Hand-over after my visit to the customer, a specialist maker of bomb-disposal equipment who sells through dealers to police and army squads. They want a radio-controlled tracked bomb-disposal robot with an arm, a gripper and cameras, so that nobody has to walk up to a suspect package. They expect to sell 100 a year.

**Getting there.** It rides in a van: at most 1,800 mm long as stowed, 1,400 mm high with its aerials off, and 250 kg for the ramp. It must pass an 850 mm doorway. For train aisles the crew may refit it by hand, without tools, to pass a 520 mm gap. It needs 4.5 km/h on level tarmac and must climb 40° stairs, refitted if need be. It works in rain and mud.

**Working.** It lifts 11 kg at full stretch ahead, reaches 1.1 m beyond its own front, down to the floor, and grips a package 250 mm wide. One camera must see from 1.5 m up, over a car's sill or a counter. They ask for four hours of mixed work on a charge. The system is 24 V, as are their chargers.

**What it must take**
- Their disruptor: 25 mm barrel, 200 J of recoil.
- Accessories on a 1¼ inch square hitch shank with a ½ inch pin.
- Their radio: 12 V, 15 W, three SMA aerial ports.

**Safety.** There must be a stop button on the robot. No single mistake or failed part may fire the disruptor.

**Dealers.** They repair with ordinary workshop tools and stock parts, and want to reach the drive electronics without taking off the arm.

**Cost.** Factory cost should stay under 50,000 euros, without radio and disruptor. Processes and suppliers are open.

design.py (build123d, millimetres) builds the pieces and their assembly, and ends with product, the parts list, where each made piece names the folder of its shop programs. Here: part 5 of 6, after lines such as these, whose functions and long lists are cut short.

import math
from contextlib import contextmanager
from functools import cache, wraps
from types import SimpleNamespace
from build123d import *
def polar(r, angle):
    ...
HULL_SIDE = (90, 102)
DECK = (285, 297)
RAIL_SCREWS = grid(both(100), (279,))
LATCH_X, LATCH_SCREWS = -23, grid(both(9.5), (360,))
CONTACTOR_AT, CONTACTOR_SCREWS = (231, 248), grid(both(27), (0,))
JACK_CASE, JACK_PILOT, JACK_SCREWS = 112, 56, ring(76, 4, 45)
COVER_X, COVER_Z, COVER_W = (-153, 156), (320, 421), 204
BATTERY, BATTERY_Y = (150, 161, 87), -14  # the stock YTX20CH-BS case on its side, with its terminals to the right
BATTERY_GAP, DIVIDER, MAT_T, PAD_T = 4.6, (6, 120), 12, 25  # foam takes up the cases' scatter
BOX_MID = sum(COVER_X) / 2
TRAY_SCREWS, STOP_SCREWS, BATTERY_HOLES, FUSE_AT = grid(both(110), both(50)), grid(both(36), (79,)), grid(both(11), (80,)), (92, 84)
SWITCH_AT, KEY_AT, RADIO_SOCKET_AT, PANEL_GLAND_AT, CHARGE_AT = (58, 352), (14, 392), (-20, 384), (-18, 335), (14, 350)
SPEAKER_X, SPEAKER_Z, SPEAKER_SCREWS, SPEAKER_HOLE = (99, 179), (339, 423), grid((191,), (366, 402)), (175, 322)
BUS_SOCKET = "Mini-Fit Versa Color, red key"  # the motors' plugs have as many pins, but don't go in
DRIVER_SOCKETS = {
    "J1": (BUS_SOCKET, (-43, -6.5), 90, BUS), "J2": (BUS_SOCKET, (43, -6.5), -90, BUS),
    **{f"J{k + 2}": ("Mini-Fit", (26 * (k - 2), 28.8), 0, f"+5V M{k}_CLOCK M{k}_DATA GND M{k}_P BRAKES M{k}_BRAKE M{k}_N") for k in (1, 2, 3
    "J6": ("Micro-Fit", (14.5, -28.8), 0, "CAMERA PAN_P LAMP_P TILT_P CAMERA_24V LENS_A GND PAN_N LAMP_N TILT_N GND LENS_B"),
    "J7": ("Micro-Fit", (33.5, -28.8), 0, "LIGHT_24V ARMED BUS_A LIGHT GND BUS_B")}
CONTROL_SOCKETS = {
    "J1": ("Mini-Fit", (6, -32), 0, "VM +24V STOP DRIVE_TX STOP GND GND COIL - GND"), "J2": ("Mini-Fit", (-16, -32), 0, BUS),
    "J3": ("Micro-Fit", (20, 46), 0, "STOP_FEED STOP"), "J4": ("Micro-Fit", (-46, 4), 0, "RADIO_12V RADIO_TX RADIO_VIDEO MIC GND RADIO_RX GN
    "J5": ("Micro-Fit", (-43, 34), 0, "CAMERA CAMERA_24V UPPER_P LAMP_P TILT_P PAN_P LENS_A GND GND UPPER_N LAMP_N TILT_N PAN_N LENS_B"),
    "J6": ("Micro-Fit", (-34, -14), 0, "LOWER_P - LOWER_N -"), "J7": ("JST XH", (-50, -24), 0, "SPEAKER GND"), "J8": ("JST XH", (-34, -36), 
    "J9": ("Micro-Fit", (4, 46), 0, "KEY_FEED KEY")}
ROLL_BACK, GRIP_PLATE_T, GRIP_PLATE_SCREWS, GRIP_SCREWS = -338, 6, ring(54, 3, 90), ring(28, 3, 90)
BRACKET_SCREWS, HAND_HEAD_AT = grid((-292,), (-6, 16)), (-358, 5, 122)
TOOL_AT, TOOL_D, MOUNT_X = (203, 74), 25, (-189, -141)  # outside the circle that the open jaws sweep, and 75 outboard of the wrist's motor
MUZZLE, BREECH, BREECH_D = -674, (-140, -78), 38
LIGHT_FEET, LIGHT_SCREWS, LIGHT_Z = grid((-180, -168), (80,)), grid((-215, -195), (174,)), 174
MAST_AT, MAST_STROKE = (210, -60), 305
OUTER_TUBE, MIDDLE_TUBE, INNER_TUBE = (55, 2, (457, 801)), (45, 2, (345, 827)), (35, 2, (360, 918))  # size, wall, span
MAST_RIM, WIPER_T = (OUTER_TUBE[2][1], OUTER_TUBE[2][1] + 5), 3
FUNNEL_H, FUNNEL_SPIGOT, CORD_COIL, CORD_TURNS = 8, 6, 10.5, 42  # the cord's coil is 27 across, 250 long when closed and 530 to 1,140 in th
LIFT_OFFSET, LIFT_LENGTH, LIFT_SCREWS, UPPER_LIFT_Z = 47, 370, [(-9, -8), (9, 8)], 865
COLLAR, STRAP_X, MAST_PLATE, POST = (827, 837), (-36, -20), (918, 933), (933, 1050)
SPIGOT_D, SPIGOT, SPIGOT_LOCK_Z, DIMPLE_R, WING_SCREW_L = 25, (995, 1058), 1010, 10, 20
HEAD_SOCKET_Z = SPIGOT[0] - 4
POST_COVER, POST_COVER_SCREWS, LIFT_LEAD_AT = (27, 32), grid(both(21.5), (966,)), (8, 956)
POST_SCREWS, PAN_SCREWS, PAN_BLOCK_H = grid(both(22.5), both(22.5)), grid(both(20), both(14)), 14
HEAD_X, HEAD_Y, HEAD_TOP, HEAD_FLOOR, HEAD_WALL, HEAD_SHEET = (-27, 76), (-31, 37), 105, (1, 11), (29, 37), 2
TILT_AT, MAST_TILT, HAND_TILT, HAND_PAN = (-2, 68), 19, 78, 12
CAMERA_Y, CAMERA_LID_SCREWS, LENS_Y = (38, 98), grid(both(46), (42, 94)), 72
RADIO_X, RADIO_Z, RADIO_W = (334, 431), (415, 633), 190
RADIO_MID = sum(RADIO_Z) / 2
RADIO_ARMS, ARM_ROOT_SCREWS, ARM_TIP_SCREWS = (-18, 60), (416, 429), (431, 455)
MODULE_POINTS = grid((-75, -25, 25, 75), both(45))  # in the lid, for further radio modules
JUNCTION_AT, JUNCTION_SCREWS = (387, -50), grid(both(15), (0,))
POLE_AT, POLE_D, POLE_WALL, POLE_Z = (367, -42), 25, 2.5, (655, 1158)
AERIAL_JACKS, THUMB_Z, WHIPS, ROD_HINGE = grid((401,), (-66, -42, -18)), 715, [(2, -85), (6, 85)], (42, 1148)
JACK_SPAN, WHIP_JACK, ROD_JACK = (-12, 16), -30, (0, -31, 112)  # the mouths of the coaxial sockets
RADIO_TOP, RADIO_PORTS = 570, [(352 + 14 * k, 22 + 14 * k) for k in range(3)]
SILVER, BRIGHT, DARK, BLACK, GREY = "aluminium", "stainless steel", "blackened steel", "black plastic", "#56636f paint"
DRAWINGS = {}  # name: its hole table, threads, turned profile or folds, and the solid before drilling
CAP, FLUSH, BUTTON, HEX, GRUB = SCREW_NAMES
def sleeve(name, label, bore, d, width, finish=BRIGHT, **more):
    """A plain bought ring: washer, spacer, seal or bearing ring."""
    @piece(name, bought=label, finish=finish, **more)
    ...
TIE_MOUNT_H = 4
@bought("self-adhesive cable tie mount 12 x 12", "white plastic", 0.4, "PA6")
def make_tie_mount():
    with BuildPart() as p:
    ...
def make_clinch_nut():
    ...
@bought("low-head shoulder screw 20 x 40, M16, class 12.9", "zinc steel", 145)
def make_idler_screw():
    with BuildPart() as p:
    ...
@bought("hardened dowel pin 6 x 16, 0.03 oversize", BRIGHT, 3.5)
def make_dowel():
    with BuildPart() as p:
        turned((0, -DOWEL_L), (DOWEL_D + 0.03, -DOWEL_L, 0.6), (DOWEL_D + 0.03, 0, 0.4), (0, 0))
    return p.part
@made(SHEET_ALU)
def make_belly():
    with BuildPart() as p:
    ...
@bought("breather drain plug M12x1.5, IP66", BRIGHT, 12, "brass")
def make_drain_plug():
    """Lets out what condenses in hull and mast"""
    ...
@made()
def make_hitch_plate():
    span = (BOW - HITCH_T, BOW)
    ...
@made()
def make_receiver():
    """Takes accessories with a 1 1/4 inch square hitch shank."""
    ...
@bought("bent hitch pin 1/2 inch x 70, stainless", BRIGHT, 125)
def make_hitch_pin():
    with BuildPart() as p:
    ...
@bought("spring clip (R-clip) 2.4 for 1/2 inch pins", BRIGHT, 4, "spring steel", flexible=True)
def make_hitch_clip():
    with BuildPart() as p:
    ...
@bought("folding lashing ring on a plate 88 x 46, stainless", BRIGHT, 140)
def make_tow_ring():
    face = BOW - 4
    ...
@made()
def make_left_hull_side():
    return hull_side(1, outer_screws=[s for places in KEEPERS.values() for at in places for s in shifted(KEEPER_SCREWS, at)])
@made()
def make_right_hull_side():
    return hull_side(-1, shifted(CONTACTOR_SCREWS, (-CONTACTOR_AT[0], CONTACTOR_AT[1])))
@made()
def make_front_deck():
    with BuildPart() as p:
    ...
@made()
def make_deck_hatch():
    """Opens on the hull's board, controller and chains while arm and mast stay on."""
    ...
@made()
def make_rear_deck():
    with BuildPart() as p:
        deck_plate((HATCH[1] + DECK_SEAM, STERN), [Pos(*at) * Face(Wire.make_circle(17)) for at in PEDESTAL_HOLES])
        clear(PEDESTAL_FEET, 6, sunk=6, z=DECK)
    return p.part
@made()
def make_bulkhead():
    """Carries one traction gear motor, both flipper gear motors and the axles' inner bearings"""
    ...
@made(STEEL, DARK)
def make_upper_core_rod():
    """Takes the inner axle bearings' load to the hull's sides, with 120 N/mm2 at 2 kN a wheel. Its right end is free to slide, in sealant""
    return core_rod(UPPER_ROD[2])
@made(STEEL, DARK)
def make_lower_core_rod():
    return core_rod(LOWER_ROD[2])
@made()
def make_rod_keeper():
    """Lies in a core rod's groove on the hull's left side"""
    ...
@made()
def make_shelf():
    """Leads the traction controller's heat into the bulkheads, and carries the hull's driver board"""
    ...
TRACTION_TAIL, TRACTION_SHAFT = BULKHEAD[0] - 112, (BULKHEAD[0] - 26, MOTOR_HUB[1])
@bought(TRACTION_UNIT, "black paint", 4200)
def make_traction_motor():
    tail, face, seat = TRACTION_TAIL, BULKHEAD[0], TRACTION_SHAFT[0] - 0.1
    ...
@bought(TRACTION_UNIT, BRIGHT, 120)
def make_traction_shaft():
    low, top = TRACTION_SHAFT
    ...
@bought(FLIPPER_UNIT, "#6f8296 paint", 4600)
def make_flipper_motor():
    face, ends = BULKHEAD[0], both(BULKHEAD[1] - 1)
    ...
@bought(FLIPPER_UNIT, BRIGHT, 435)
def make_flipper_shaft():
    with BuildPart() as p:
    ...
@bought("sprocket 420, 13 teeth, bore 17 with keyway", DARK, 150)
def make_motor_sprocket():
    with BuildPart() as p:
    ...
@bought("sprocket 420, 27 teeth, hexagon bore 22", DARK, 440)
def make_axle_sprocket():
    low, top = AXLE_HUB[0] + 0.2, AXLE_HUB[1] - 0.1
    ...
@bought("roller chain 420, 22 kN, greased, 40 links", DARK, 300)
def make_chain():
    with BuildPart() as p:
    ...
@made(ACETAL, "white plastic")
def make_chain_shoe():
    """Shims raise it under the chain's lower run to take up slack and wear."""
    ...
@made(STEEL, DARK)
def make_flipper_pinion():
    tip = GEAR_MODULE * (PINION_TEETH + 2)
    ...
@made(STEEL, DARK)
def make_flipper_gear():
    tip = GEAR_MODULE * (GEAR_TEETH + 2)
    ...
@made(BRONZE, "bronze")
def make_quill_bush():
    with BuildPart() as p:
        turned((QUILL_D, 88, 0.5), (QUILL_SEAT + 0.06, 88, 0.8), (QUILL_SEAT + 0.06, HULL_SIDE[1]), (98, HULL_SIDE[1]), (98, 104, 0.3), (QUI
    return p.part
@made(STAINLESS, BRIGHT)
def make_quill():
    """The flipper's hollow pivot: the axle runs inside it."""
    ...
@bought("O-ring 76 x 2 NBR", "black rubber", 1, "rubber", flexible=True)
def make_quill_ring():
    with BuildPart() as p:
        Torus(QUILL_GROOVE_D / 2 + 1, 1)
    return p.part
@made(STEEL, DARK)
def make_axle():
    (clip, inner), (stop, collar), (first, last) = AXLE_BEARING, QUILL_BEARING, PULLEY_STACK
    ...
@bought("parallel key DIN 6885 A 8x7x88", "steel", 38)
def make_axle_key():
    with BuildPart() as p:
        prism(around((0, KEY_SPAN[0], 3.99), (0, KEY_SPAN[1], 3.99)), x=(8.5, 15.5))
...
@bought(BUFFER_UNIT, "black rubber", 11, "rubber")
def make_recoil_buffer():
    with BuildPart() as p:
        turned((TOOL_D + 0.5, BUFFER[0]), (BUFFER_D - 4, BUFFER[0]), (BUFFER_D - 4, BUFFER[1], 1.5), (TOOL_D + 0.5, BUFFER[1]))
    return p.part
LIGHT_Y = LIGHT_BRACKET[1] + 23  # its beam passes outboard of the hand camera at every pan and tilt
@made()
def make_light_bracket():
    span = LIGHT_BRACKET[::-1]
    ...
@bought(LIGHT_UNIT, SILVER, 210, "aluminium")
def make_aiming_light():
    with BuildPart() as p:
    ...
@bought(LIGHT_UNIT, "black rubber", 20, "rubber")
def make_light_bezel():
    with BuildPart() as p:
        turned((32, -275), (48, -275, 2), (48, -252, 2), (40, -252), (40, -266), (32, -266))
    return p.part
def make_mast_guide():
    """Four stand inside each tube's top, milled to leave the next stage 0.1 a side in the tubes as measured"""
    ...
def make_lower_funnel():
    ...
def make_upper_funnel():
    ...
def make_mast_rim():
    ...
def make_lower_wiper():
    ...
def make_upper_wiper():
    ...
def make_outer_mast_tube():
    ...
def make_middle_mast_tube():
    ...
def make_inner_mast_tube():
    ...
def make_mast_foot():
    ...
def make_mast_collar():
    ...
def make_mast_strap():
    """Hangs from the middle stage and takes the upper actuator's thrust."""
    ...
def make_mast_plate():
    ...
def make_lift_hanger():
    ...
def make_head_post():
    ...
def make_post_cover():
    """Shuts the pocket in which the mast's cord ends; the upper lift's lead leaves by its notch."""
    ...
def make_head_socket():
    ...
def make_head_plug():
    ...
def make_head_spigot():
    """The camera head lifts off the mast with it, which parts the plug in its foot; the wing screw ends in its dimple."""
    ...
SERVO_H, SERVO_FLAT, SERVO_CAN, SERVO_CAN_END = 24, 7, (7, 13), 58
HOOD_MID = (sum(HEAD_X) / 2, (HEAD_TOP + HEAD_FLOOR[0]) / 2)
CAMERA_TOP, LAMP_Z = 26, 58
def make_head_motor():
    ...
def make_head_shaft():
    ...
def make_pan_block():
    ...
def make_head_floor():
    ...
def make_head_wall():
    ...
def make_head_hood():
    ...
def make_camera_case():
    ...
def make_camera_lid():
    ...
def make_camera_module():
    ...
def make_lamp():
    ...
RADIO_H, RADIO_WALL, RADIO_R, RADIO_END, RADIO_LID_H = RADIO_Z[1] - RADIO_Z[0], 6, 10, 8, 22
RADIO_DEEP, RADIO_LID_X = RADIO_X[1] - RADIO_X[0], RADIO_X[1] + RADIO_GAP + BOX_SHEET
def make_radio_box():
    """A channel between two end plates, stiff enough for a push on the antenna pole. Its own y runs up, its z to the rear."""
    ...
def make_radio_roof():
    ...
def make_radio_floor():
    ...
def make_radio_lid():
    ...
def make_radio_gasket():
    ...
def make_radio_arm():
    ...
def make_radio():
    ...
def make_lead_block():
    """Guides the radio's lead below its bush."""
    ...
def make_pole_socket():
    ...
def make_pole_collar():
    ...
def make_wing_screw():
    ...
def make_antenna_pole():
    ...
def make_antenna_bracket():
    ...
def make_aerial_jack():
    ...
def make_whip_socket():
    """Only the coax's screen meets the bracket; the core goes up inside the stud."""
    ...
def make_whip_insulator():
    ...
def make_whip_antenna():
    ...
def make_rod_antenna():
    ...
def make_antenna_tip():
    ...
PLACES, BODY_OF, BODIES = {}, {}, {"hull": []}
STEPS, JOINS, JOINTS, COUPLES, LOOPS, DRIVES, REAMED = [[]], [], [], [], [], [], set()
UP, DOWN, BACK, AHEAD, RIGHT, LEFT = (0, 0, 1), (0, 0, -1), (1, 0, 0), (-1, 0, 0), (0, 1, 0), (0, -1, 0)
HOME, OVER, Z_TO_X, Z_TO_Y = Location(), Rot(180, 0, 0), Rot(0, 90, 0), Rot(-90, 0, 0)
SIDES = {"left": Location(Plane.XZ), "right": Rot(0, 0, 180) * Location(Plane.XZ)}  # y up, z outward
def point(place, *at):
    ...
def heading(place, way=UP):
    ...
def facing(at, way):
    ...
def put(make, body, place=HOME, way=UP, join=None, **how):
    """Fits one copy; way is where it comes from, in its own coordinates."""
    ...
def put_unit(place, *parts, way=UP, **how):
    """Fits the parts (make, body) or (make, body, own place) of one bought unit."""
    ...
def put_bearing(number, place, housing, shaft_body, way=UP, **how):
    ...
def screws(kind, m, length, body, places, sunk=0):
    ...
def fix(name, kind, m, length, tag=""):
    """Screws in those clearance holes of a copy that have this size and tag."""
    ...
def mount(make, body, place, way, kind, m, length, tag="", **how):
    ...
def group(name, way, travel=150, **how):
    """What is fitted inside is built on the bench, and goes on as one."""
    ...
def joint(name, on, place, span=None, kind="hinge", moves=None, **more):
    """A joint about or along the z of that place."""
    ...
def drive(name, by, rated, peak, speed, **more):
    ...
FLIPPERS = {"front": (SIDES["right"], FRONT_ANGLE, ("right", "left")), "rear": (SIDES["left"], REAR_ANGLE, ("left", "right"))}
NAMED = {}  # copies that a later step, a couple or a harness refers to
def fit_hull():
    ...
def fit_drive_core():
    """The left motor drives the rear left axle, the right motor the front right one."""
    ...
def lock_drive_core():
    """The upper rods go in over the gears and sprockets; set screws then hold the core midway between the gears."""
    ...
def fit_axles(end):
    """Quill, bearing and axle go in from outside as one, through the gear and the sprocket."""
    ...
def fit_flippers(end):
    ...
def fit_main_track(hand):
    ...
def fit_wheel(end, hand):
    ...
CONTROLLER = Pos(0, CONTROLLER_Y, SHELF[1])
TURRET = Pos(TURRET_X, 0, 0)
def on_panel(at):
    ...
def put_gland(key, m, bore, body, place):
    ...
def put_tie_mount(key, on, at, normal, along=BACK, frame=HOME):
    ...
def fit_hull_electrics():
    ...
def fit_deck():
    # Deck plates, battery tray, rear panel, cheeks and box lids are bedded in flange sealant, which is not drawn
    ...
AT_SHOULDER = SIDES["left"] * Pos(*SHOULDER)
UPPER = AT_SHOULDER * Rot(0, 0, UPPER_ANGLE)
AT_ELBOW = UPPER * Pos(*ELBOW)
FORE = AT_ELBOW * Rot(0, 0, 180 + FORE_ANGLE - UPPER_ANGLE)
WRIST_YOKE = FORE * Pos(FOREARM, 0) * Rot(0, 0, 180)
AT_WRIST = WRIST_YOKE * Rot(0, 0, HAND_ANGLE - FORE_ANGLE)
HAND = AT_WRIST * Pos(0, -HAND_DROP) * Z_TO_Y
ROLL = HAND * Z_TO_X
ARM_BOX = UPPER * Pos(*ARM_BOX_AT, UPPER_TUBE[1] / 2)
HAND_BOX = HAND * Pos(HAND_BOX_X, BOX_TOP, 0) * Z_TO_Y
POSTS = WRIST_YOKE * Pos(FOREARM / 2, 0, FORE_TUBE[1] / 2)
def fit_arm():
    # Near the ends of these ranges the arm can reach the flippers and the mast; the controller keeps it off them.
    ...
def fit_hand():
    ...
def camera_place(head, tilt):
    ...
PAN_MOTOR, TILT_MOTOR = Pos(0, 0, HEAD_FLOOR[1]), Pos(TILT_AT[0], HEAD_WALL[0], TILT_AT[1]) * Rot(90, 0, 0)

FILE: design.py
def fit_head(name, on, at, turn, tilt, pan_range):
    pan, nod, camera = name + " camera pan", name + " camera tilt", camera_place(at, tilt)
    base = at * Rot(0, 0, -turn)
    joint(pan, on, at * Pos(0, 0, HEAD_FLOOR[1]), pan_range)
    joint(nod, pan, at * TILT_MOTOR, [-90 - tilt, 90 - tilt])
    mount(make_pan_block, on, base, UP, FLUSH, 4, 20)
    with group(name + " head", heading(at), 40):
        floor = put(make_head_floor, pan, at)
        rings = [put_bearing(6802, at * Pos(0, 0, HEAD_FLOOR[0]), floor, on, DOWN)]
        motors = [put_unit(at * PAN_MOTOR, (make_head_motor, pan), (make_head_shaft, on, Rot(0, 0, -turn)))]
        fix(motors[0][0], CAP, 3, 30)
        wall = mount(make_head_wall, pan, at, RIGHT, CAP, 4, 12)
        rings.append(put_bearing(6802, at * TILT_MOTOR * Pos(0, 0, HEAD_WALL[0] - HEAD_WALL[1]), wall, nod, DOWN))
        motors.append(put_unit(at * TILT_MOTOR, (make_head_motor, pan), (make_head_shaft, nod, Rot(0, 0, tilt - 90)), travel=30))
        fix(motors[1][0], CAP, 3, 30)
        JOINS.extend([inner, motor[1], "press"] for inner, motor in zip(rings, motors))
        put_tie_mount(name + " head", motors[1][0], (2, -14, SERVO_H), UP, RIGHT, at * TILT_MOTOR)
        case = put(make_camera_case, nod, camera, RIGHT)
        screws(GRUB, 5, 20, nod, [camera * facing((0, CAMERA_Y[0] + 6, -SERVO_FLAT - 20), DOWN)])
        put(sleeve("Camera window", "glass disc 31.8 x 2", 0, 31.8, 2, "clear", material="glass"), nod, camera * facing((-47.5, LENS_Y, -4), AHEAD), join=(case, "glue"))
        NAMED[name, "camera"] = put(make_camera_module, nod, camera)
        fix(case, FLUSH, 3, 8)
        put_tie_mount(name + " case", NAMED[name, "camera"], (-10, LENS_Y - 6, 0), BACK, RIGHT, camera)
        put_gland(name + " lamp", 12, 3, nod, camera * facing((50, LENS_Y, 6), BACK))
    screws(GRUB, 5, 20, on, [base * facing((SERVO_FLAT + 20, 0, -PAN_BLOCK_H / 2), BACK)])
    NAMED[name, "motors"] = motors
    for axis, motor in zip((pan, nod), motors):
        drive(axis, motor, 3, 5, 30)


def close_head(name, at, tilt):
    camera = camera_place(at, tilt)
    mount(make_head_hood, name + " camera pan", at * Pos(HOOD_MID[0], HEAD_Y[0], HOOD_MID[1]) * Z_TO_Y, DOWN, BUTTON, 3, 8, travel=75)
    with group(name + " camera lid", heading(camera), 40):
        lid = put(make_camera_lid, name + " camera tilt", camera)
        NAMED[name, "lamp"] = put(make_lamp, name + " camera tilt", camera)
        fix(lid, BUTTON, 4, 10)
    fix(lid, BUTTON, 3, 8)


MAST = Pos(*MAST_AT, 0)
HAND_HEAD, MAST_HEAD = HAND * Pos(*HAND_HEAD_AT) * Rot(0, 0, HAND_PAN), MAST * Pos(0, 0, SPIGOT[1] + PAN_BLOCK_H)
LOWER_LIFT, UPPER_LIFT = MAST * Pos(0, -LIFT_OFFSET, OUTER_TUBE[2][0]), MAST * Pos(0, LIFT_OFFSET, UPPER_LIFT_Z) * OVER


def fit_guides(tube, size, wall, span):
    for turn in range(0, 360, 90):
        at = MAST * Rot(0, 0, turn) * SIDES["left"] * Pos(0, span[1], size / 2 - wall)
        put(make_mast_guide, BODY_OF[tube], at, join=(tube, "press"), path=[heading(at, (0, 0, -8)), (0, 0, 170)])


def fit_mast():
    joint("mast lower stage", "hull", MAST * Pos(0, 0, 700), [0, MAST_STROKE], "slide", "middle mast")
    joint("mast upper stage", "middle mast", MAST * Pos(0, 0, 700), [0, MAST_STROKE], "slide", "top mast")
    with group("outer mast", UP, 60):
        foot = put(make_mast_foot, "hull", MAST)
        tube = put(make_outer_mast_tube, "hull", MAST, join=(foot, "weld"))  # TIG, as the other stages
        rim = put(make_mast_rim, "hull", MAST, join=(tube, "weld"))
        fit_guides(tube, *OUTER_TUBE)
        put(make_lower_wiper, "hull", MAST * Pos(0, 0, MAST_RIM[1]), join=(rim, "glue"))
        lower = put_unit(LOWER_LIFT, (make_lift_body, "hull"), (make_lift_rod, "middle mast"), (make_lift_motor, "hull"), way=LEFT)
        fix(foot, FLUSH, 5, 16)
    fix(foot, CAP, 6, 20)
    with group("mast stages", UP, 500):
        collar = put(make_mast_collar, "middle mast", MAST)
        tube, _ = [put(make, "middle mast", MAST, DOWN, join=(collar, "weld")) for make in (make_middle_mast_tube, make_mast_strap)]
        fit_guides(tube, *MIDDLE_TUBE)
        put(make_upper_wiper, "middle mast", MAST * Pos(0, 0, COLLAR[1]), join=(collar, "glue"))
        with group("top mast", UP, 500):
            plate = put(make_mast_plate, "top mast", MAST)
            inner = put(make_inner_mast_tube, "top mast", MAST, DOWN, join=(plate, "weld"))
            with group("head post", UP, 40):
                post = mount(make_head_post, "top mast", MAST, UP, BUTTON, 4, 6, "spare")
                put(make_head_socket, "top mast", MAST * Pos(0, 0, HEAD_SOCKET_Z), join=(post, "glue"), travel=75)
                put_gland("mast top", 12, 6, "top mast", MAST * Pos(0, 0, POST[0]) * OVER)
            fix(plate, CAP, 4, 25)
        put(make_upper_funnel, "top mast", MAST * Pos(0, 0, INNER_TUBE[2][0]), DOWN, join=(inner, "press"))
        put(make_lower_funnel, "middle mast", MAST * Pos(0, 0, MIDDLE_TUBE[2][0]), DOWN, join=(tube, "press"))
        upper = put_unit(UPPER_LIFT, (make_lift_body, "top mast"), (make_lift_rod, "middle mast"), (make_lift_motor, "top mast"), way=LEFT)
        put(make_lift_hanger, "top mast", MAST, RIGHT)
        fix(plate, CAP, 5, 70)
        fix("Mast strap-1", HEX, 8, 25)
    fix(collar, BUTTON, 8, 20)
    drive("mast lower stage", lower, 400, 600, 20)
    drive("mast upper stage", upper, 400, 600, 20)
    with group("head spigot", UP, 70):
        spigot = put(make_head_spigot, "top mast", MAST)
        put(make_head_plug, "top mast", MAST * Pos(0, 0, SPIGOT[0]), DOWN, join=(spigot, "glue"))
    put(make_wing_screw, "top mast", MAST * SIDES["left"] * Pos(0, SPIGOT_LOCK_Z, DIMPLE_R + WING_SCREW_L) * Rot(0, 0, -65))
    fit_head("mast", "top mast", MAST_HEAD, 0, MAST_TILT, [-180, 180])


POLE = Pos(*POLE_AT, 0)
ROD_ANTENNA = POLE * Pos(ROD_HINGE[0], 0, ROD_HINGE[1])


def fit_panel():
    with group("rear panel", BACK, 60):
        panel = put(make_rear_panel, "hull")
        for y in RADIO_ARMS:
            put(make_radio_arm, "hull", Pos(0, y, 0), BACK)
        fix(panel, CAP, 6, 16)
        mount(make_main_switch, "hull", on_panel(SWITCH_AT), UP, CAP, 4, 25)
        put(make_arming_switch, "hull", on_panel(KEY_AT))
        put(make_panel_socket, "hull", on_panel(RADIO_SOCKET_AT))
        put(make_charging_socket, "hull", on_panel(CHARGE_AT))
        put_gland("panel", 12, 4, "hull", on_panel(PANEL_GLAND_AT))
    fix(panel, CAP, 5, 16)


def fit_radio():
    with group("radio box", BACK, 60):
        box = put(make_radio_box, "hull", Location(Plane((RADIO_X[0], 0, RADIO_MID), x_dir=RIGHT, z_dir=BACK)))
        roof = put(make_radio_roof, "hull", join=(box, "weld"))  # TIG, all round
        floor = put(make_radio_floor, "hull", HOME, DOWN, join=(box, "weld"))
        bush = sleeve("Radio bush", "rubber cable bush for a 12 mm hole, for 8 mm", 8, 13, RADIO_END, "black rubber", material="rubber")
        NAMED["radio port"] = put(bush, "hull", Pos(*JUNCTION_AT, RADIO_Z[0]), DOWN, join=(floor, "press"))
        mount(make_pole_socket, "hull", POLE, UP, BUTTON, 4, 6, "spare")
        fix(roof, CAP, 6, 20)
    fix(box, CAP, 6, 16)
    mount(make_radio, "hull", HOME, BACK, BUTTON, 4, 10, travel=100)
    mount(make_lead_block, "hull", Pos(*JUNCTION_AT, RADIO_Z[0]), DOWN, CAP, 4, 30)
    put(make_radio_plug, "hull", on_panel(RADIO_SOCKET_AT), travel=15)
    for at in AERIAL_JACKS:
        put(make_aerial_jack, "hull", Pos(*at, RADIO_Z[1]), travel=15)
    mount(make_pole_collar, "hull", POLE, UP, FLUSH, 4, 20)
    put(make_antenna_pole, "hull", POLE, travel=110)
    put(make_wing_screw, "hull", POLE * SIDES["left"] * Pos(0, THUMB_Z, POLE_D / 2 + WING_SCREW_L) * Rot(0, 0, -35))
    put(make_antenna_bracket, "hull", POLE)
    screws(GRUB, 6, 8, "hull", [POLE * facing((-POLE_D / 2 - 8, 0, POLE_Z[1] - 10), AHEAD)])
    plug = sleeve("Pole plug", "ribbed tube plug for 20 mm bore", 0, POLE_D - 2 * POLE_WALL + 0.06, 12, BLACK, material="LDPE")
    put(plug, "hull", POLE * Pos(0, 0, POLE_Z[1] - 12), join=("Antenna pole-1", "press"))
    for at in WHIPS:
        put_unit(POLE * Pos(*at, POLE_Z[1]), (make_whip_socket, "hull"), (make_whip_insulator, "hull"), (make_whip_antenna, "hull"))
    rod, _ = put_unit(ROD_ANTENNA, (make_rod_antenna, "hull"), (make_antenna_tip, "hull", Pos(0, -14, 0)), way=LEFT, travel=30)
    fix(rod, CAP, 6, 20)


TRAY = Pos(BOX_MID, 0, DECK[1])
BATTERIES = [Pos(BOX_MID + side * (BATTERY[0] + BATTERY_GAP) / 2, BATTERY_Y, BATTERY_Z) for side in (-1, 1)]
FUSE = TRAY * Pos(*FUSE_AT, BOX_SHEET)


def fit_batteries():
    tray_copy = mount(make_battery_tray, "hull", TRAY, RIGHT, BUTTON, 5, 10, travel=210)
    put(make_battery_mat, "hull", TRAY * Pos(0, 0, BOX_SHEET), join=(tray_copy, "glue"))
    mount(make_battery_stop, "hull", TRAY, UP, CAP, 5, 25)
    put(make_main_fuse, "hull", FUSE, join=(tray_copy, "glue"))
    put(make_battery_buffer, "hull", TRAY, RIGHT, join=(tray_copy, "glue"), travel=20)
    put(make_battery_divider, "hull", Pos(BOX_MID, BATTERY_Y, BATTERY_Z), join=(tray_copy, "glue"))
    for at in BATTERIES:
        put(make_battery, "hull", at, travel=40)


def close_up():
    close_head("hand", HAND_HEAD, HAND_TILT)
    close_head("mast", MAST_HEAD, MAST_TILT)
    mount(make_post_cover, "top mast", MAST, UP, BUTTON, 3, 12, travel=25)
    for body, at in (("upper arm", ARM_BOX), ("hand", HAND_BOX)):
        mount(make_box_lid, body, at, UP, BUTTON, 3, 8)
    with group("radio lid", BACK, 40):
        at = Pos(RADIO_LID_X, 0, RADIO_MID) * Rot(0, -90, 0)
        lid = put(make_radio_lid, "hull", at)
        for hole in MODULE_POINTS:
            put(make_clinch_nut, "hull", at * Pos(*hole, BOX_SHEET), join=(lid, "press"))
        fix(lid, BUTTON, 3, 8)
        put(make_radio_gasket, "hull", at * Pos(0, 0, BOX_SHEET), join=(lid, "glue"))
    fix(lid, BUTTON, 4, 8)


def fit_battery_cover():
    for side in (-1, 1):
        put(make_latch_rail, "hull", Pos(0, side * (HULL_SIDE[1] + 2.5), 0) * SIDES["left"], RIGHT)
        screws(HEX, 4, 12, "hull", [facing((x, side * (HULL_SIDE[1] + 5), z), (0, side, 0)) for x, z in RAIL_SCREWS])
    with group("battery cover", UP, 125):
        at = Pos(BOX_MID, 0, COVER_Z[1]) * OVER
        cover = put(make_battery_cover, "hull", at)
        for side in SIDES.values():
            for hole in LATCH_SCREWS:
                put(make_clinch_nut, "hull", Pos(LATCH_X, 0, 0) * side * Pos(*hole, COVER_W / 2 - BOX_SHEET) * OVER, join=(cover, "press"))
        put(make_battery_pad, "hull", at * Pos(0, -BATTERY_Y, BOX_SHEET), join=(cover, "glue"), travel=105)
    for side in SIDES.values():
        mount(make_draw_latch, "hull", Pos(LATCH_X, 0, 0) * side * Pos(0, 0, COVER_W / 2), UP, BUTTON, 3, 8)


def fit_all():
    fit_hull()
    fit_drive_core()
    for end in FLIPPERS:
        fit_axles(end)
    lock_drive_core()
    for end in FLIPPERS:
        fit_flippers(end)
    for hand in SIDES:
        fit_main_track(hand)
    fit_hull_electrics()
    fit_deck()
    fit_batteries()
    fit_battery_cover()
    fit_arm()
    fit_hand()
    fit_mast()
    fit_panel()
    fit_radio()
    close_up()
    for end in FLIPPERS:
        for hand in SIDES:
            fit_wheel(end, hand)

def copies(title):
    return [place * DRAWINGS[title].part for name, place in PLACES.items() if name.rpartition("-")[0] == title]


# ---------------------------------------------------------------- wiring
# Rails    battery: 2 x 12 V 18 Ah in series, 125 A fuse, main switch, 25 mm2 to contactor and traction controller
#          it carries 2 x 47 A of traction, VM and +24V, 109 A in all; the controller holds its own draw to 94 A, so only a short opens the fuse
#          charging, 8 A: socket on the rear panel, fused at the socket and at the main switch's battery side
#          +24V, 5 A: fused tap ahead of the contactor, for the logic; each camera and the aiming light leave their board by a 0.5 A fuse of their own
#          VM, 24 V 10 A: fused tap behind the contactor, for every other motor and lamp; each board fuses its brakes at 1.5 A
#          VM and +24V return by two wires to the controller's battery minus terminal
#          each servo channel is limited to 9 A; loaded axes that run together keep their torque and are slowed to stay within VM
#          +12V, 2 A: control board, for radio (fused at 2 A), microphone (0.25 A) and audio. +5V, 1 A: each board, for its logic and encoders
# Stop     the button, fused at 2 A, feeds the contactor's coil, the traction controller's torque-off input and the traction brakes, and the
#          control board reads it; that board's RUN output lies in series with the coil. Braking current returns by the contactor's diode
# Firing   three steps in series, all open at rest: the key on the rear panel, the control board's arming relay, a fire relay on the firing board
#          ARMED, fused at 2 A, is that board's only supply and is grounded while safe; a fire relay at rest shorts its two posts and isolates both
# Bus      VM, +24V, ARMED, RS-485 on a twisted pair, and video on coax whose screen is grounded only at the camera that is on
#          control board - "Hull bus" - hull board - "Shoulder" - arm board - "Forearm" - hand board; a switch on each sets its address
# Video    a relay puts one camera on the coax; the control board's receiver is AC-coupled in and out, and idles at 2 V, so sync and burst pass whole
# Lenses   the board that feeds a head sets its zoom and focus over an RS-485 pair of its own, LENS_A and LENS_B
# Drivers  traction motors with Hall sensors and brakes: traction controller, 46 A each on 45 degree stairs, by "Left traction" and "Right traction"
#          encoders are multi-turn absolute (SSI), so each axis knows its angle at power-up
#          hull board   M1, M2 flippers, M3 turret, each with encoder and brake; J6 driving camera
#          arm board    M1 shoulder, M2 elbow, M3 wrist, each with encoder and brake; J7 firing board, with three circuits, one used by "Firing lead"
#          hand board   M1 roll with brake, M2 grip, each with encoder; M3 extension; J6 pan, tilt, lamp and camera; J7 aiming light
#          control board  J5 upper lift and mast head, J6 lower lift, J3 stop button, J9 arming key, J4 radio, J7 speaker, J8 microphone
TRACTION_AMPS, AUXILIARY_AMPS = 47, 15
HEAVY_AMPS, PHASE_AMPS = 2 * TRACTION_AMPS + AUXILIARY_AMPS, round(TRACTION_AMPS * math.sqrt(2 / 3))
SERVO_PINS, PLAIN_PINS = (1, 2, 3, 4, 5, 8), (5, 8)
HEAD_PINS, SIGNAL_PINS = {"pan": (2, 8), "tilt": (4, 10), "lamp": (3, 9), "camera": (5, 11)}, (1, 7, 6, 12)  # of a driver board's J6, and of the mast head's plug


def end(on, by, at, out, place=HOME, **more):
    return {"on": on, "by": by, "at": point(place, *at), "out": heading(place, out), **more}


def lead(on, at, out):
    """A unit's own wires, in its own coordinates."""
    return end(on, "lead", at, out, PLACES[on], pitch=1.2)


def soldered(on, at, out, after=None):
    """A unit's terminals, soldered and potted once the wires are threaded."""
    return end(on, "solder", at, out, PLACES[on], pitch=1.5, after=after or on)


def plug(board, ref):
    """The contacts are pushed into their housing after threading."""
    red = board not in ("control", "firing") and DRIVER_SOCKETS[ref][0] == BUS_SOCKET
    return {"board": NAMED[board + " board"], "ref": ref, "keyed": "red key and " * red + "numbered yellow band", "fitted_in_place": True}


def grip(key, depth=6):
    place = PLACES[NAMED[key]]
    return {"by": NAMED[key], "at": point(place, 0, 0, depth), "along": heading(place)}


def tie(key, d):
    place = PLACES[NAMED[key]]
    return {"tie": NAMED[key], "at": point(place, 0, 0, TIE_MOUNT_H + d / 2), "along": heading(place, BACK)}


def breakout(place, at, along):
    return {"at": point(place, *at), "along": heading(place, along)}


def via(place, *points):
    return [point(place, *at) for at in points]


def coil(place, r, span, turns, apart=60):
    """Points of a helix about the z of that place, so many degrees apart."""
    count = 360 * turns // abs(apart)
    return via(place, *[(*polar(r, apart * k), span[0] + (span[1] - span[0]) * k / count) for k in range(count + 1)])


def covered(cover, *stops):
    return {"via": list(stops), "cover": cover}


def cores(sockets, ref, here, there, pins=None, size="AWG26", amps=0.4):
    """Wires from those pins of a board's socket; size and amps are those of the pair that carries the load."""
    nets, wires = sockets[ref][3].split(), []
    pins = pins or [k + 1 for k, net in enumerate(nets) if net != "-"]
    for far, pin in enumerate(pins, 1):
        net = nets[pin - 1]
        if net[-2:] in ("_P", "_N") or net in ("VM", "GND") and "+5V" not in nets:
            kind = f"{size} PTFE {'black' if net[-1] in 'ND' else 'red'}", amps
        else:
            kind = ("AWG22 PTFE orange", 1.5) if net in ("+24V", "RADIO_12V", "ARMED", "STOP", "STOP_FEED", "KEY", "KEY_FEED") else (f"AWG26 PTFE {('white', 'yellow', 'green', 'blue')[pin % 4]}", 0.3)
        wires.append([net, f"{here}.{pin}", f"{there}.{far}", *kind])
    return wires


def bus(here, there, pins=(1, 2, 5, 6)):
    """The bus' supply wires, pin to pin."""
    return [[net, a, f"{there}.{pin}", *kind] for pin, (net, a, _, *kind) in zip(pins, cores(DRIVER_SOCKETS, "J2", here, there, pins, "AWG16", 9))]


def data_pair(here, there, near=(3, 7), far=(3, 7), nets=("BUS_A", "BUS_B"), kind="2x0.14 twisted pair robot cable", d=2):
    return {"kind": kind, "d": d, "from": here, "to": there, "cores": [[net, str(a), str(b), colour, 0.1] for net, a, b, colour in zip(nets, near, far, ("white", "blue"))]}


def video_coax(here, there, near=(4, 8), far=(4, 8), nets=("VIDEO", "VIDEO_RETURN"), kind="75 ohm miniature flexible video coax", d=1.6):
    return {"kind": kind, "d": d, "from": here, "to": there, "cores": [[net, str(a), str(b), colour, 0.02] for net, a, b, colour in zip(nets, near, far, ("white", "black"))]}


def bus_cables(here, there):
    return [data_pair(here, there), video_coax(here, there)]


def camera_cables(here, there, near, far):
    """Picture and lens control, fine enough to twist in a head's hollow shafts; near and far are the pins of core, screen and pair."""
    return [video_coax(here, there, near[:2], far[:2], ("CAMERA", "GND"), "75 ohm torsion-rated robot micro coax", 0.8),
            data_pair(here, there, near[2:], far[2:], ("LENS_A", "LENS_B"), "2x0.05 torsion-rated twisted pair robot cable", 1)]


def harness(name, after, ends, holds, runs, wires=(), cables=()):
    return {"name": name, "after": after, "ends": ends, "holds": holds, "runs": runs, "wires": list(wires), "cables": list(cables)}


def single(name, after, a, b, run, wires, cables=(), cover=None, **holds):
    cover = cover or len(wires) > 3 and "ties"
    return harness(name, after, {"a": a, "b": b}, holds, [covered(cover, "a", *run, "b") if cover else ["a", *run, "b"]], wires, cables)


def power_wiring():
    """Power leads are sleeved where they pass the decks' cut edges"""
    heavy = lambda net, colour="red": [[net, "a.1", "b.1", f"25 mm2 silicone {colour}", HEAVY_AMPS]]
    post = lambda k, side, out: end(f"Battery-{k + 1}", "ring M6", (BATTERY_POSTS[side][0], BATTERY[1] / 2 + 5, BATTERY_POSTS[side][1]), out, BATTERIES[k], row=RIGHT)
    fuse = lambda x: end("Main fuse-1", "ferrule", (x, 0, 22), UP, FUSE)
    switch = lambda x: end("Main switch-1", "ring M6", (x, 0, -8), LEFT, on_panel(SWITCH_AT), row=AHEAD)
    terminal = lambda x, y: end("Traction controller-1", "ferrule", (x, y, 24), UP, CONTROLLER, row=RIGHT, pitch=5)
    contactor = lambda by, at, out, **more: end("Contactor-1", by, at, out, Pos(CONTACTOR_AT[0], HULL_SIDE[0], CONTACTOR_AT[1]), **more)
    traction = lambda hand: [[f"{hand} {net}", f"a.{k}", f"b.{k}", kind, amps] for k, (net, kind, amps) in enumerate((
        *[(phase, f"6 mm2 silicone {colour}", PHASE_AMPS) for phase, colour in zip("UVW", ("red", "yellow", "black"))],
        *[(f"Hall {pin}", "AWG26 PTFE green", 0.1) for pin in ("5V", "0V", "U", "V", "W")],
        ("brake+", "AWG22 PTFE white", 0.5), ("brake-", "AWG22 PTFE blue", 0.5)), 1)]
    motor = lambda hand: lead(NAMED[hand, "motor"][0], (8, 41.3, TRACTION_TAIL + 9), RIGHT)
    return [
        single("Battery link", "Battery-2", post(0, 1, DOWN), post(1, 0, DOWN), [80, (BOX_MID, 80, 345)], heavy("12V")),
        single("Battery plus", "Battery-2", post(1, 1, DOWN), fuse(20), [54], heavy("B+")),
        single("Battery minus", "Contactor-1", post(0, 0, (1, 0, -1)), terminal(-14, 26), [240, (-65, 84, 345), (-22, 84, 345), (-7.5, 80, 308), (-7.5, 80, 285)], heavy("GND", "black"), cover="sleeve"),
        single("Fused feed", "Contactor-1", fuse(-20), switch(9),
               [195, (45, 88, 355), (14.5, 80, 310), (14.5, 80, 292), "t", 108, "u", 142, (223, 62, 285), (225, 62, 307)], heavy("FUSED"), cover="sleeve",
               t=tie("middle right wall", 9), u=tie("rear right wall", 9)),
        single("Switched feed", "Contactor-1", switch(-9), contactor("ring M6", (-10, -46, 0), UP, row=LEFT), [102, (224, 44, 307), (221, 38, 285)], heavy("SWITCHED"), cover="sleeve"),
        single("Traction feed", "Contactor-1", contactor("ring M6", (-12, -36, 16), AHEAD, row=UP), terminal(26, -24),
               [112, (165, 55, 270), "t", 108, (45, 36, 264)], heavy("DRIVE+"), t=tie("rear right ear", 9)),
        single("Left traction", "Contactor-1", terminal(22, 10), motor("left"), [138, (40, 67, 252), (60, 70, 230), (60, 72, 195)], traction("left")),
        single("Right traction", "Contactor-1", terminal(-24, -10), motor("right"), [240, (-28, 15, 268), (-45, -55, 268), (-60, -70, 230), (-60, -72, 195)], traction("right")),
        harness("Supply", "Contactor-1",
                {"a": plug("control", "J1"), "k": contactor("lead", (8, -16, 16), UP), "c": terminal(6, -26), "minus": terminal(0, 26), "charge": soldered("Charging socket-1", (0, 0, -9), DOWN),
                 "s": end("Main switch-1", "ring M4", (9, 11, -8), RIGHT, on_panel(SWITCH_AT), row=AHEAD, after="Main switch-1")},
                {"x": breakout(HOME, (213, 40, 335), (1, 0, -1)), "y": breakout(HOME, (209, 54, 290), DOWN), "t": tie("right bulkhead", 3)},
                [["a", 22, "x"], covered("sleeve", "x", 50, "y", 52, (220, 62, 276), "k"), covered("sleeve", "y", 118, (180, 66, 268), (150, 62, 255), "t"),
                 ["t", 150, (50, 52, 262), (15, 28, 255), "c"], ["t", 175, (50, 56, 262), (10, 36, 258), "minus"],
                 ["x", 42, "charge"], ["x", 110, (222, 72, 350), (225, 72, 385), "s"]],
                cores(CONTROL_SOCKETS, "J1", "a", "k", (1, 2, 3, 8), "AWG16", 9) + cores(CONTROL_SOCKETS, "J1", "a", "c", (5, 4))
                + cores(CONTROL_SOCKETS, "J1", "a", "minus", (6, 7), "AWG16", AUXILIARY_AMPS / 2)
                + cores(CONTROL_SOCKETS, "J1", "a", "charge", (10,), "AWG16", 8) + [["CHARGE", "s.1", "charge.2", "AWG16 PTFE red", 8]]),
    ]


def hull_wiring():
    flipper = lambda name: lead(NAMED[name, "motor"][0], (*polar(JACK_CASE / 2, 145), 0), (-3, 1, 0))
    return [
        single("Hull bus", "Contactor-1", plug("control", "J2"), plug("hull", "J1"), [205, (213, 0, 328), (207, -24, 300), (182, -22, 272), (145, -34, 272), "t", 85, (55, -44, 260)],
               bus("a", "b"), bus_cables("a", "b"), t=tie("rear left ear", 5)),
        single("Rear flippers", "Contactor-1", plug("hull", "J3"), flipper("rear"), [120, (24, -62, 255), (26, -15, 254)], cores(DRIVER_SOCKETS, "J3", "a", "b", None, "AWG16", 9)),
        single("Front flippers", "Contactor-1", plug("hull", "J4"), flipper("front"), [130, (-2, -62, 255), (-20, -10, 254)], cores(DRIVER_SOCKETS, "J4", "a", "b", None, "AWG16", 9)),
        harness("Turret", "Contactor-1", {"a": plug("hull", "J5"), "b": lead("Turret motor-1", (25.4, 11.8, 19), (1, -0.5, 0))}, {"g": grip("deck"), "t": tie("low left wall", 3)},
                [["a", 75, (-38, -80, 254), "t", 120, (-140, -76, 260), "g", 64, "b"]], cores(DRIVER_SOCKETS, "J5", "a", "b", None, "AWG18", 6)),
        single("Driving camera", "Contactor-1", plug("hull", "J6"), lead("Drive camera-1", (0, 0, 0), DOWN), [150, (-18, 0, 250), (-45, 42, 262), "t", 116, "u", 126, (-270, 78, 265)],
               cores(DRIVER_SOCKETS, "J6", "a", "b", HEAD_PINS["camera"]), camera_cables("a", "b", SIGNAL_PINS, (3, 4))[:1], t=tie("front right ear", 2), u=tie("bow right wall", 2)),
        single("Microphone", "Contactor-1", plug("control", "J8"), lead("Microphone-1", (0, 0, 0), DOWN),
               [197, (199, -12, 325), (199, -26, 295), (165, -65, 268), "r", 111, "m", 111, "f", 86, "n", 110, (-245, -76, 268)], cores(CONTROL_SOCKETS, "J8", "a", "b"),
               r=tie("rear left wall", 2), m=tie("middle left wall", 2), f=tie("front left wall", 2), n=tie("bow left wall", 2)),
    ]


def arm_wiring():
    motor = lambda name: soldered(NAMED[name, "motor"][0], (JOINT_CAN_END - 14, JOINT_CAN[0] - 22, JOINT_CAN[1]), LEFT)
    joint_wires = lambda ref, here, there: cores(DRIVER_SOCKETS, ref, here, there, size="AWG16", amps=9)
    glands = lambda *keys: {key: grip(key) for key in keys}
    shoulder = harness(
        "Shoulder", "Contactor-1", {"hull": plug("hull", "J2"), "arm": plug("arm", "J1"), "m1": plug("arm", "J3"), "motor": motor("shoulder")},
        {"t": tie("front left ear", 5), **glands("turret port", "shoulder cheek", "shoulder yoke", "shoulder lead", "arm port 1")},
        [["hull", 85, (-55, -44, 260), "t", 262, (-145, -32, 272), (-178, -20, 270), (-215, -22, 264), *via(TURRET, (6, -12, 280), (0, 0, 312)), "turret port", 75, *via(TURRET, (12, -10, 392)), "shoulder cheek"],
         covered("conduit 10", "shoulder cheek", 300, *via(AT_SHOULDER, (76, -58, 130), (84, -14, 178), (93, 30, 135)), "shoulder yoke"),
         ["shoulder yoke", 185, *via(UPPER, (98, 0, 8), (140, 4, -6), (182, 9, 6)), "arm port 1", 160, *via(ARM_BOX, (-52, -8, 44), (-10, -8, 50), (32, 0, 51)), "arm"],
         ["arm port 1", 140, *via(ARM_BOX, (-50, -14, 42), (-10, -18, 48), (18, -24, 50)), "m1"],
         ["shoulder cheek", 95, "shoulder lead"],
         covered("sleeve", "shoulder lead", 72, *via(AT_SHOULDER, (90, -34, -76)), "motor")],
        bus("hull", "arm") + joint_wires("J3", "m1", "motor"), bus_cables("hull", "arm"))
    forearm = harness(
        "Forearm", NAMED["wrist lead"],
        {"arm": plug("arm", "J2"), "m2": plug("arm", "J4"), "m3": plug("arm", "J5"), "tools": plug("arm", "J7"), "elbow": motor("elbow"), "wrist": motor("wrist"),
         "firing": plug("firing", "J1"), "hand": plug("hand", "J1")},
        glands("elbow cheek", "elbow yoke", "elbow lead", "wrist yoke", "wrist cheek", "wrist lead", "arm port 2", "hand port 1"),
        [["arm", 160, *via(ARM_BOX, (-32, 10, 51), (10, 14, 50), (50, 14, 44)), "arm port 2", 160, *via(UPPER, (302, 8, 6), (340, 4, -6), (380, 0, 8)), "elbow cheek"],
         ["m2", 115, *via(ARM_BOX, (8, -22, 52), (48, -14, 44)), "arm port 2"],
         ["m3", 150, *via(ARM_BOX, (-16, -32, 51), (30, -34, 52), (52, -18, 40)), "arm port 2"],
         ["tools", 147, *via(ARM_BOX, (-22, 28, 45), (48, 20, 40)), "arm port 2"],
         ["arm port 2", 75, "elbow lead"],
         covered("sleeve", "elbow lead", 95, *via(UPPER, (310, 20, -80)), "elbow"),
         covered("conduit 10", "elbow cheek", 300, *via(AT_ELBOW, (-28, -104, 125), (-60, -50, 172), (-91, 5, 130)), "elbow yoke"),
         covered("sleeve", "elbow yoke", 270, *via(FORE, (98, 0, 8), (165, -14, -8), (232, 0, 8)), "wrist yoke"),
         ["elbow yoke", 140, *via(FORE, (98, 2, 10), (132, 14, -10)), "wrist lead"],
         covered("sleeve", "wrist lead", 140, *via(WRIST_YOKE, (176, -28, -80), (122, -58, -88)), "wrist"),
         ["elbow yoke", 195, *via(FORE, (100, 0, 10), (130, 4, -8), (162, 2, 10)), "firing"],
         covered("conduit 7", "wrist yoke", 260, *via(AT_WRIST, (74, 4, 114), (8, -8, 128), (-62, -9, 102)), "wrist cheek"),
         ["wrist cheek", 110, *via(HAND, (-82, -8, 0), (-104, 14, 0)), "hand port 1", 155, *via(HAND_BOX, (48, 0, 44), (-30, -4, 51)), "hand"]],
        bus("arm", "hand", (1, 2, 5)) + joint_wires("J4", "m2", "elbow") + joint_wires("J5", "m3", "wrist")
        + [["ARMED", "tools.2", "firing.1", "AWG22 PTFE orange", 2], ["GND", "tools.5", "firing.3", "AWG22 PTFE black", 2]],
        bus_cables("arm", "hand") + [data_pair("tools", "firing", (3, 6), (2, 4))])
    carriage = harness(
        "Carriage", "@grip drive",
        {"h1": plug("hand", "J3"), "h2": plug("hand", "J4"),
         "roll": lead("Roll motor-1", (*polar(27, 150), ROLL_BACK), UP), "grip": lead("Grip motor-1", (*polar(20, 180), GRIP_FACE + 45), (-1, 0, 2))},
        {**glands("hand port 1"), "t": {"tie": "Grip motor-1", **breakout(ROLL, (*polar(22.5, 150), GRIP_FACE + 90), UP)}},
        [["h1", 132, *via(HAND_BOX, (-16, 20, 51), (46, 8, 44)), "hand port 1"], ["h2", 110, *via(HAND_BOX, (8, 24, 50), (48, 14, 42)), "hand port 1"],
         ["hand port 1", 350, *coil(ROLL * Rot(0, 0, 150), 23, (-118, -212), 2), "t", 100, "roll"], ["t", 50, "grip"]],
        cores(DRIVER_SOCKETS, "J3", "h1", "roll", None, "AWG22", 3) + cores(DRIVER_SOCKETS, "J4", "h2", "grip", SERVO_PINS, "AWG20", 4))
    extension = harness(
        "Extension", "@head bracket", {"a": plug("hand", "J5"), "b": lead("Pusher motor-1", (ACTUATOR_CAN_END, *ACTUATOR_CAN), BACK)}, {"g": grip("hand box 2")},
        [["a", 115, *via(HAND_BOX, (18, 18, 50), (-30, 12, 45)), "g"], covered("sleeve", "g", 165, *via(HAND, (-272, 82, 0), (-262, 66, 45), (-230, 60, 64)), "b")],
        cores(DRIVER_SOCKETS, "J5", "a", "b", PLAIN_PINS, "AWG18", 1.5))
    post_top = lambda name: end(name, "ferrule", (0, 0, 18), UP, PLACES[name])
    firing = harness(
        "Firing lead", "@head bracket", {"red": post_top(NAMED["posts"][1]), "black": post_top(NAMED["posts"][3]), "tool": lead("Disruptor-1", (0, BREECH_D / 2, BREECH[0] + 10), (0, 1, 1))},
        {"y": breakout(POSTS, (-3, 48, 50), DOWN), "arm": tie("forearm top", 2.6), "hand": {"tie": "Disruptor-1", **breakout(HAND, (BREECH[1] - 10, TOOL_AT[0] + BREECH_D / 2 + 1.6, TOOL_AT[1]), AHEAD)}},
        [["red", 41, "y"], ["black", 41, "y"], covered("shrink", "y", 90, "arm", 460, *via(AT_WRIST, (100, 85, -80), (70, 105, -190), (-15, 85, -240)), "hand", 45, "tool")],
        [["TOOL1_P", "red.1", "tool.1", "AWG22 PTFE red", 2], ["TOOL1_N", "black.1", "tool.2", "AWG22 PTFE black", 2]])
    return [shoulder, forearm, carriage, extension, firing]


def head_wiring(name, at, tilt, trunk):
    """Adds a camera head to its trunk, which ends at the tie "head"; the wires pass through both hollow shafts."""
    camera = camera_place(at, tilt)
    pan, nod = (soldered(motor[0], (50, SERVO_CAN[0] - 12, SERVO_CAN[1]), LEFT) for motor in NAMED[name, "motors"])
    trunk["ends"] |= {"pan": pan, "tilt": nod, "camera": soldered(NAMED[name, "camera"], (-10, LENS_Y + 10, -12), BACK), "lamp": soldered(NAMED[name, "lamp"], (64, LENS_Y, LAMP_Z), BACK)}
    trunk["holds"] |= {"head": tie(name + " head", 3.4), "case": tie(name + " case", 2.5), "out": grip(name + " lamp")}
    trunk["runs"] += [["head", 90, *via(at, (8, -8, 42), (30, -22, 38), (48, -20, 26)), "pan"], ["head", 75, *via(at, (12, -2, 42), (40, 12, 46)), "tilt"],
                      ["head", 145, *via(at, (5, -3, 66), (14, -12, 72), (6, -23, 70), *[(TILT_AT[0], y, TILT_AT[1]) for y in (-12, 10, 50)]), "case"],
                      ["case", 55, *via(camera, (2, 84, 0), (8, 86, -10)), "camera"], ["case", 80, *via(camera, (4, 82, 4), (22, 78, 6)), "out"],
                      covered("sleeve", "out", 90, *via(camera, (84, LENS_Y, 16), (84, LENS_Y, 48)), "lamp")]
    for there, pins in HEAD_PINS.items():
        trunk["wires"] += cores(DRIVER_SOCKETS, "J6", "a", there, pins)
    trunk["cables"] += camera_cables("a", "camera", SIGNAL_PINS, (3, 4, 5, 6))
    return trunk


def camera_wiring():
    lift = lambda k: lead(f"Lift motor-{k}", (24, ACTUATOR_CAN[0], ACTUATOR_CAN[1] - 19), DOWN)
    up_the_shaft = lambda at: via(at, (0, 0, -32), (0, 0, 0), (0, 0, 30))
    hand = harness(
        "Hand head", "@hand head", {"a": plug("hand", "J6"), "b": plug("hand", "J7"), "light": lead("Aiming light-1", (-168, LIGHT_Y, LIGHT_Z + 6), BACK)},
        {"g": grip("hand box 1"), "t": tie("hand top", 4)},
        [["a", 105, *via(HAND_BOX, (6, -24, 44)), "g"], ["b", 125, *via(HAND_BOX, (22, -30, 48)), "g"],
         covered("sleeve", "g", 150, *via(HAND, (-290, 84, 26), (-335, 58, 50)), "t"), ["t", 150, *via(HAND, (-356, 10, 62)), *up_the_shaft(HAND_HEAD), "head"],
         covered("sleeve", "g", 325, *via(HAND, (-270, 80, 36), (-250, 70, 90), (-185, 92, 125), (-135, 134, 160)), "light")],
        cores(DRIVER_SOCKETS, "J7", "b", "light", (1, 4)))
    cord = {"kind": "retractile coiled PUR flex cable, 8x0.14 and 2x0.25 round a 75 ohm video core and a twisted pair", "d": 6, "from": "a", "to": "strip",
            "cores": [[net, str(k), str(k), *(("red 0.25 mm2", 1.5) if net.startswith("UPPER") else ("white 0.14 mm2", 0.4))] for k, net in enumerate(CONTROL_SOCKETS["J5"][3].split(), 1)]}
    nets, spiral = DRIVER_SOCKETS["J6"][3].split(), MAST * Rot(0, 0, -45)
    to_socket = [[nets[far - 1], f"strip.{near}", f"socket.{far}", "AWG26 PTFE white", 0.4] for near, far in ((6, 2), (13, 8), (5, 4), (12, 10), (4, 3), (11, 9), (2, 5), (9, 11))]
    mast = harness(
        "Mast", "@mast stages",
        {"a": plug("control", "J5"), "strip": {"by": "strip", "body": "top mast", **breakout(MAST, (0, 0, POST[0] + 16), UP)}, "lift": lift(2), "socket": soldered("Head socket-1", (0, 0, -8), DOWN) | {"pitch": 1.2}},
        {"t": tie("pedestal floor", 6), "g": grip("mast top")},
        [["a", 150, (225, -26, 395), (231, -32, 330), "t", 2860, *coil(spiral, CORD_COIL, (318, 850), CORD_TURNS, -30), *via(spiral, (5, -8, 858), (-3, -5, 872), (-2, 0, 892)), "g", 22, "strip"],
         ["strip", 36, "socket"], covered("sleeve", "strip", 180, *via(MAST, (8, 2, 968), (POST_COVER[0] - 4, *LIFT_LEAD_AT), (38, 9, 950), (35, 42, 905)), "lift")],
        cores(CONTROL_SOCKETS, "J5", "strip", "lift", (3, 10), "AWG24", 1.5) + to_socket, [cord, *camera_cables("strip", "socket", (1, 8, 7, 14), SIGNAL_PINS)])
    head = harness("Mast head", "@mast head", {"a": lead("Head plug-1", (0, 0, 10), UP) | {"pitch": 1}}, {}, [["a", 135, *up_the_shaft(MAST_HEAD), "head"]])
    lower = harness(
        "Lower lift", "@mast head", {"a": plug("control", "J6"), "b": lift(1)}, {"g": grip("panel")},
        [["a", 75, "g"], covered("sleeve", "g", 225, (287, -35, 338), (267, -95, 385), (239, -114, 435), "b")], cores(CONTROL_SOCKETS, "J6", "a", "b", None, "AWG20", 1.5))
    return [head_wiring("hand", HAND_HEAD, HAND_TILT, hand), mast, head_wiring("mast", MAST_HEAD, MAST_TILT, head), lower]


def radio_wiring():
    colours = "white brown green yellow grey pink blue red".split()
    whip = lambda k: end(f"Whip socket-{k}", "SMA", (0, 0, WHIP_JACK), DOWN, PLACES[f"Whip socket-{k}"], keyed="coloured band")
    aerials = {"data": whip(1), "video": end("Rod antenna-1", "SMA", ROD_JACK, DOWN, ROD_ANTENNA, keyed="coloured band"), "audio": whip(2)}
    jacks = [f"Aerial jack-{k + 1}" for k in range(len(aerials))]
    ports = {name + " port": end(jack, "BNC", (0, 0, JACK_SPAN[1]), UP, PLACES[jack], keyed="coloured band") for name, jack in zip(aerials, jacks)}  # unplugged, the pole lifts off
    tails = [single(name.capitalize() + " tail", jacks[-1], end("Radio-1", "SMA", (*port, RADIO_TOP), UP, exit=LEFT, keyed="coloured band"), lead(jack, (0, 0, JACK_SPAN[0]), DOWN),
                    [length, (at[0], at[1] + 18, RADIO_TOP + 14)], [], [{"kind": "RG316 coax", "d": 2.5, "from": "a", "to": "b"}])
             for name, jack, port, at, length in zip(aerials, jacks, RADIO_PORTS, AERIAL_JACKS, (125, 110, 95))]
    on_pole = lambda z: {"tie": "Antenna pole-1", **breakout(POLE, (0, POLE_D / 2 + 2.8, z), UP)}
    return [
        single("Stop button", "@mast head", plug("control", "J3"), soldered("Stop button-1", (0, 0, -14), DOWN), [70, (202, 51, 405), (210, 62, 402)],
               cores(CONTROL_SOCKETS, "J3", "a", "b")),
        single("Arming key", "@mast head", plug("control", "J9"), soldered("Arming switch-1", (0, 0, -14), DOWN), [100, (208, 42, 395), (210, 22, 382)],
               cores(CONTROL_SOCKETS, "J9", "a", "b")),
        single("Radio socket", "@mast head", plug("control", "J4"), soldered("Panel socket-1", (0, 0, -9), DOWN), [100, (205, 8, 368), (223, 5, 380)], cores(CONTROL_SOCKETS, "J4", "a", "b", None, "AWG22", 1.5)),
        harness("Speaker", "Speaker-1", {"a": plug("control", "J7"), "b": lead("Speaker-1", (145, -142, SPEAKER_Z[0]), DOWN)}, {"g": grip("speaker")},
                [["a", 110, (193, -30, 338), (179, -65, 324), "g"], covered("sleeve", "g", 70, (165, -140, 318), "b")], cores(CONTROL_SOCKETS, "J7", "a", "b")),
        harness("Radio lead", "Radio plug-1",
                {"a": end("Panel socket-1", "M12 8", (0, -22, 32), LEFT, on_panel(RADIO_SOCKET_AT), drawn="Radio plug-1"), "b": end("Radio-1", "ferrule", (*JUNCTION_AT, 490), DOWN, row=BACK, pitch=2.5)},
                {"g": grip("radio port", RADIO_END / 2)}, [["a", 225, (297, -24, 328), (333, -35, 314), (375, -47, 335), (*JUNCTION_AT, 380), "g", 67, "b"]],
                cables=[{"kind": "8x0.34 screened cable", "d": 8, "from": "a", "to": "b",
                         "cores": [[net, str(k + 1), str(k + 1), colours[k], 1.3 if k % 4 == 0 else 0.1] for k, net in enumerate(CONTROL_SOCKETS["J4"][3].split())]}]),
        *tails,
        harness("Aerials", "Rod antenna-1", aerials | ports, {"low": on_pole(800), "middle": on_pole(920), "high": on_pole(1040)},
                [*[[port, length, (at[0] - 3, at[1] / 2 - 15, 750), "low"] for port, at, length in zip(ports, AERIAL_JACKS, (146, 136, 132))], covered("sleeve", "low", 123, "middle", 123, "high"),
                 ["high", 150, *via(POLE, (-18, 4, 1070), (-14, -55, 1085)), "data"], ["high", 232, *via(POLE, (16, 4, 1090), (16, -28, 1150), (38, -32, 1200)), "video"], ["high", 115, "audio"]],
                cables=[{"kind": "RG316 coax", "d": 2.5, "from": name + " port", "to": name} for name in aerials]),
    ]


def harnesses():
    return power_wiring() + hull_wiring() + arm_wiring() + camera_wiring() + radio_wiring()


if __name__ == "__main__":
    fit_all()
    assembly = Compound(children=[
        *copies("Belly"),  # Belly
        *copies("Left hull side"),  # Left hull side
        *copies("Right hull side"),  # Right hull side
        *copies("Quill bush"),  # Quill bush
        *copies("Hitch plate"),  # Hitch plate
        *copies("Receiver"),  # Receiver
        *copies("Chain shoe"),  # Chain shoe
        *copies("Bulkhead"),  # Bulkhead
        *copies("Flipper pinion"),  # Flipper pinion
        *copies("Lower core rod"),  # Lower core rod
        *copies("Rod keeper"),  # Rod keeper
        *copies("Flipper gear"),  # Flipper gear
        *copies("Quill"),  # Quill
        *copies("Axle"),  # Axle
        *copies("Upper core rod"),  # Upper core rod
        *copies("Flipper plate"),  # Flipper plate
        *copies("Idler"),  # Idler
        *copies("Idler cap"),  # Idler cap
        *copies("Roller stub"),  # Roller stub
        *copies("Tension roller"),  # Tension roller
        *copies("Roller cap"),  # Roller cap
        *copies("Track roller"),  # Track roller
        *copies("Flipper pulley"),  # Flipper pulley
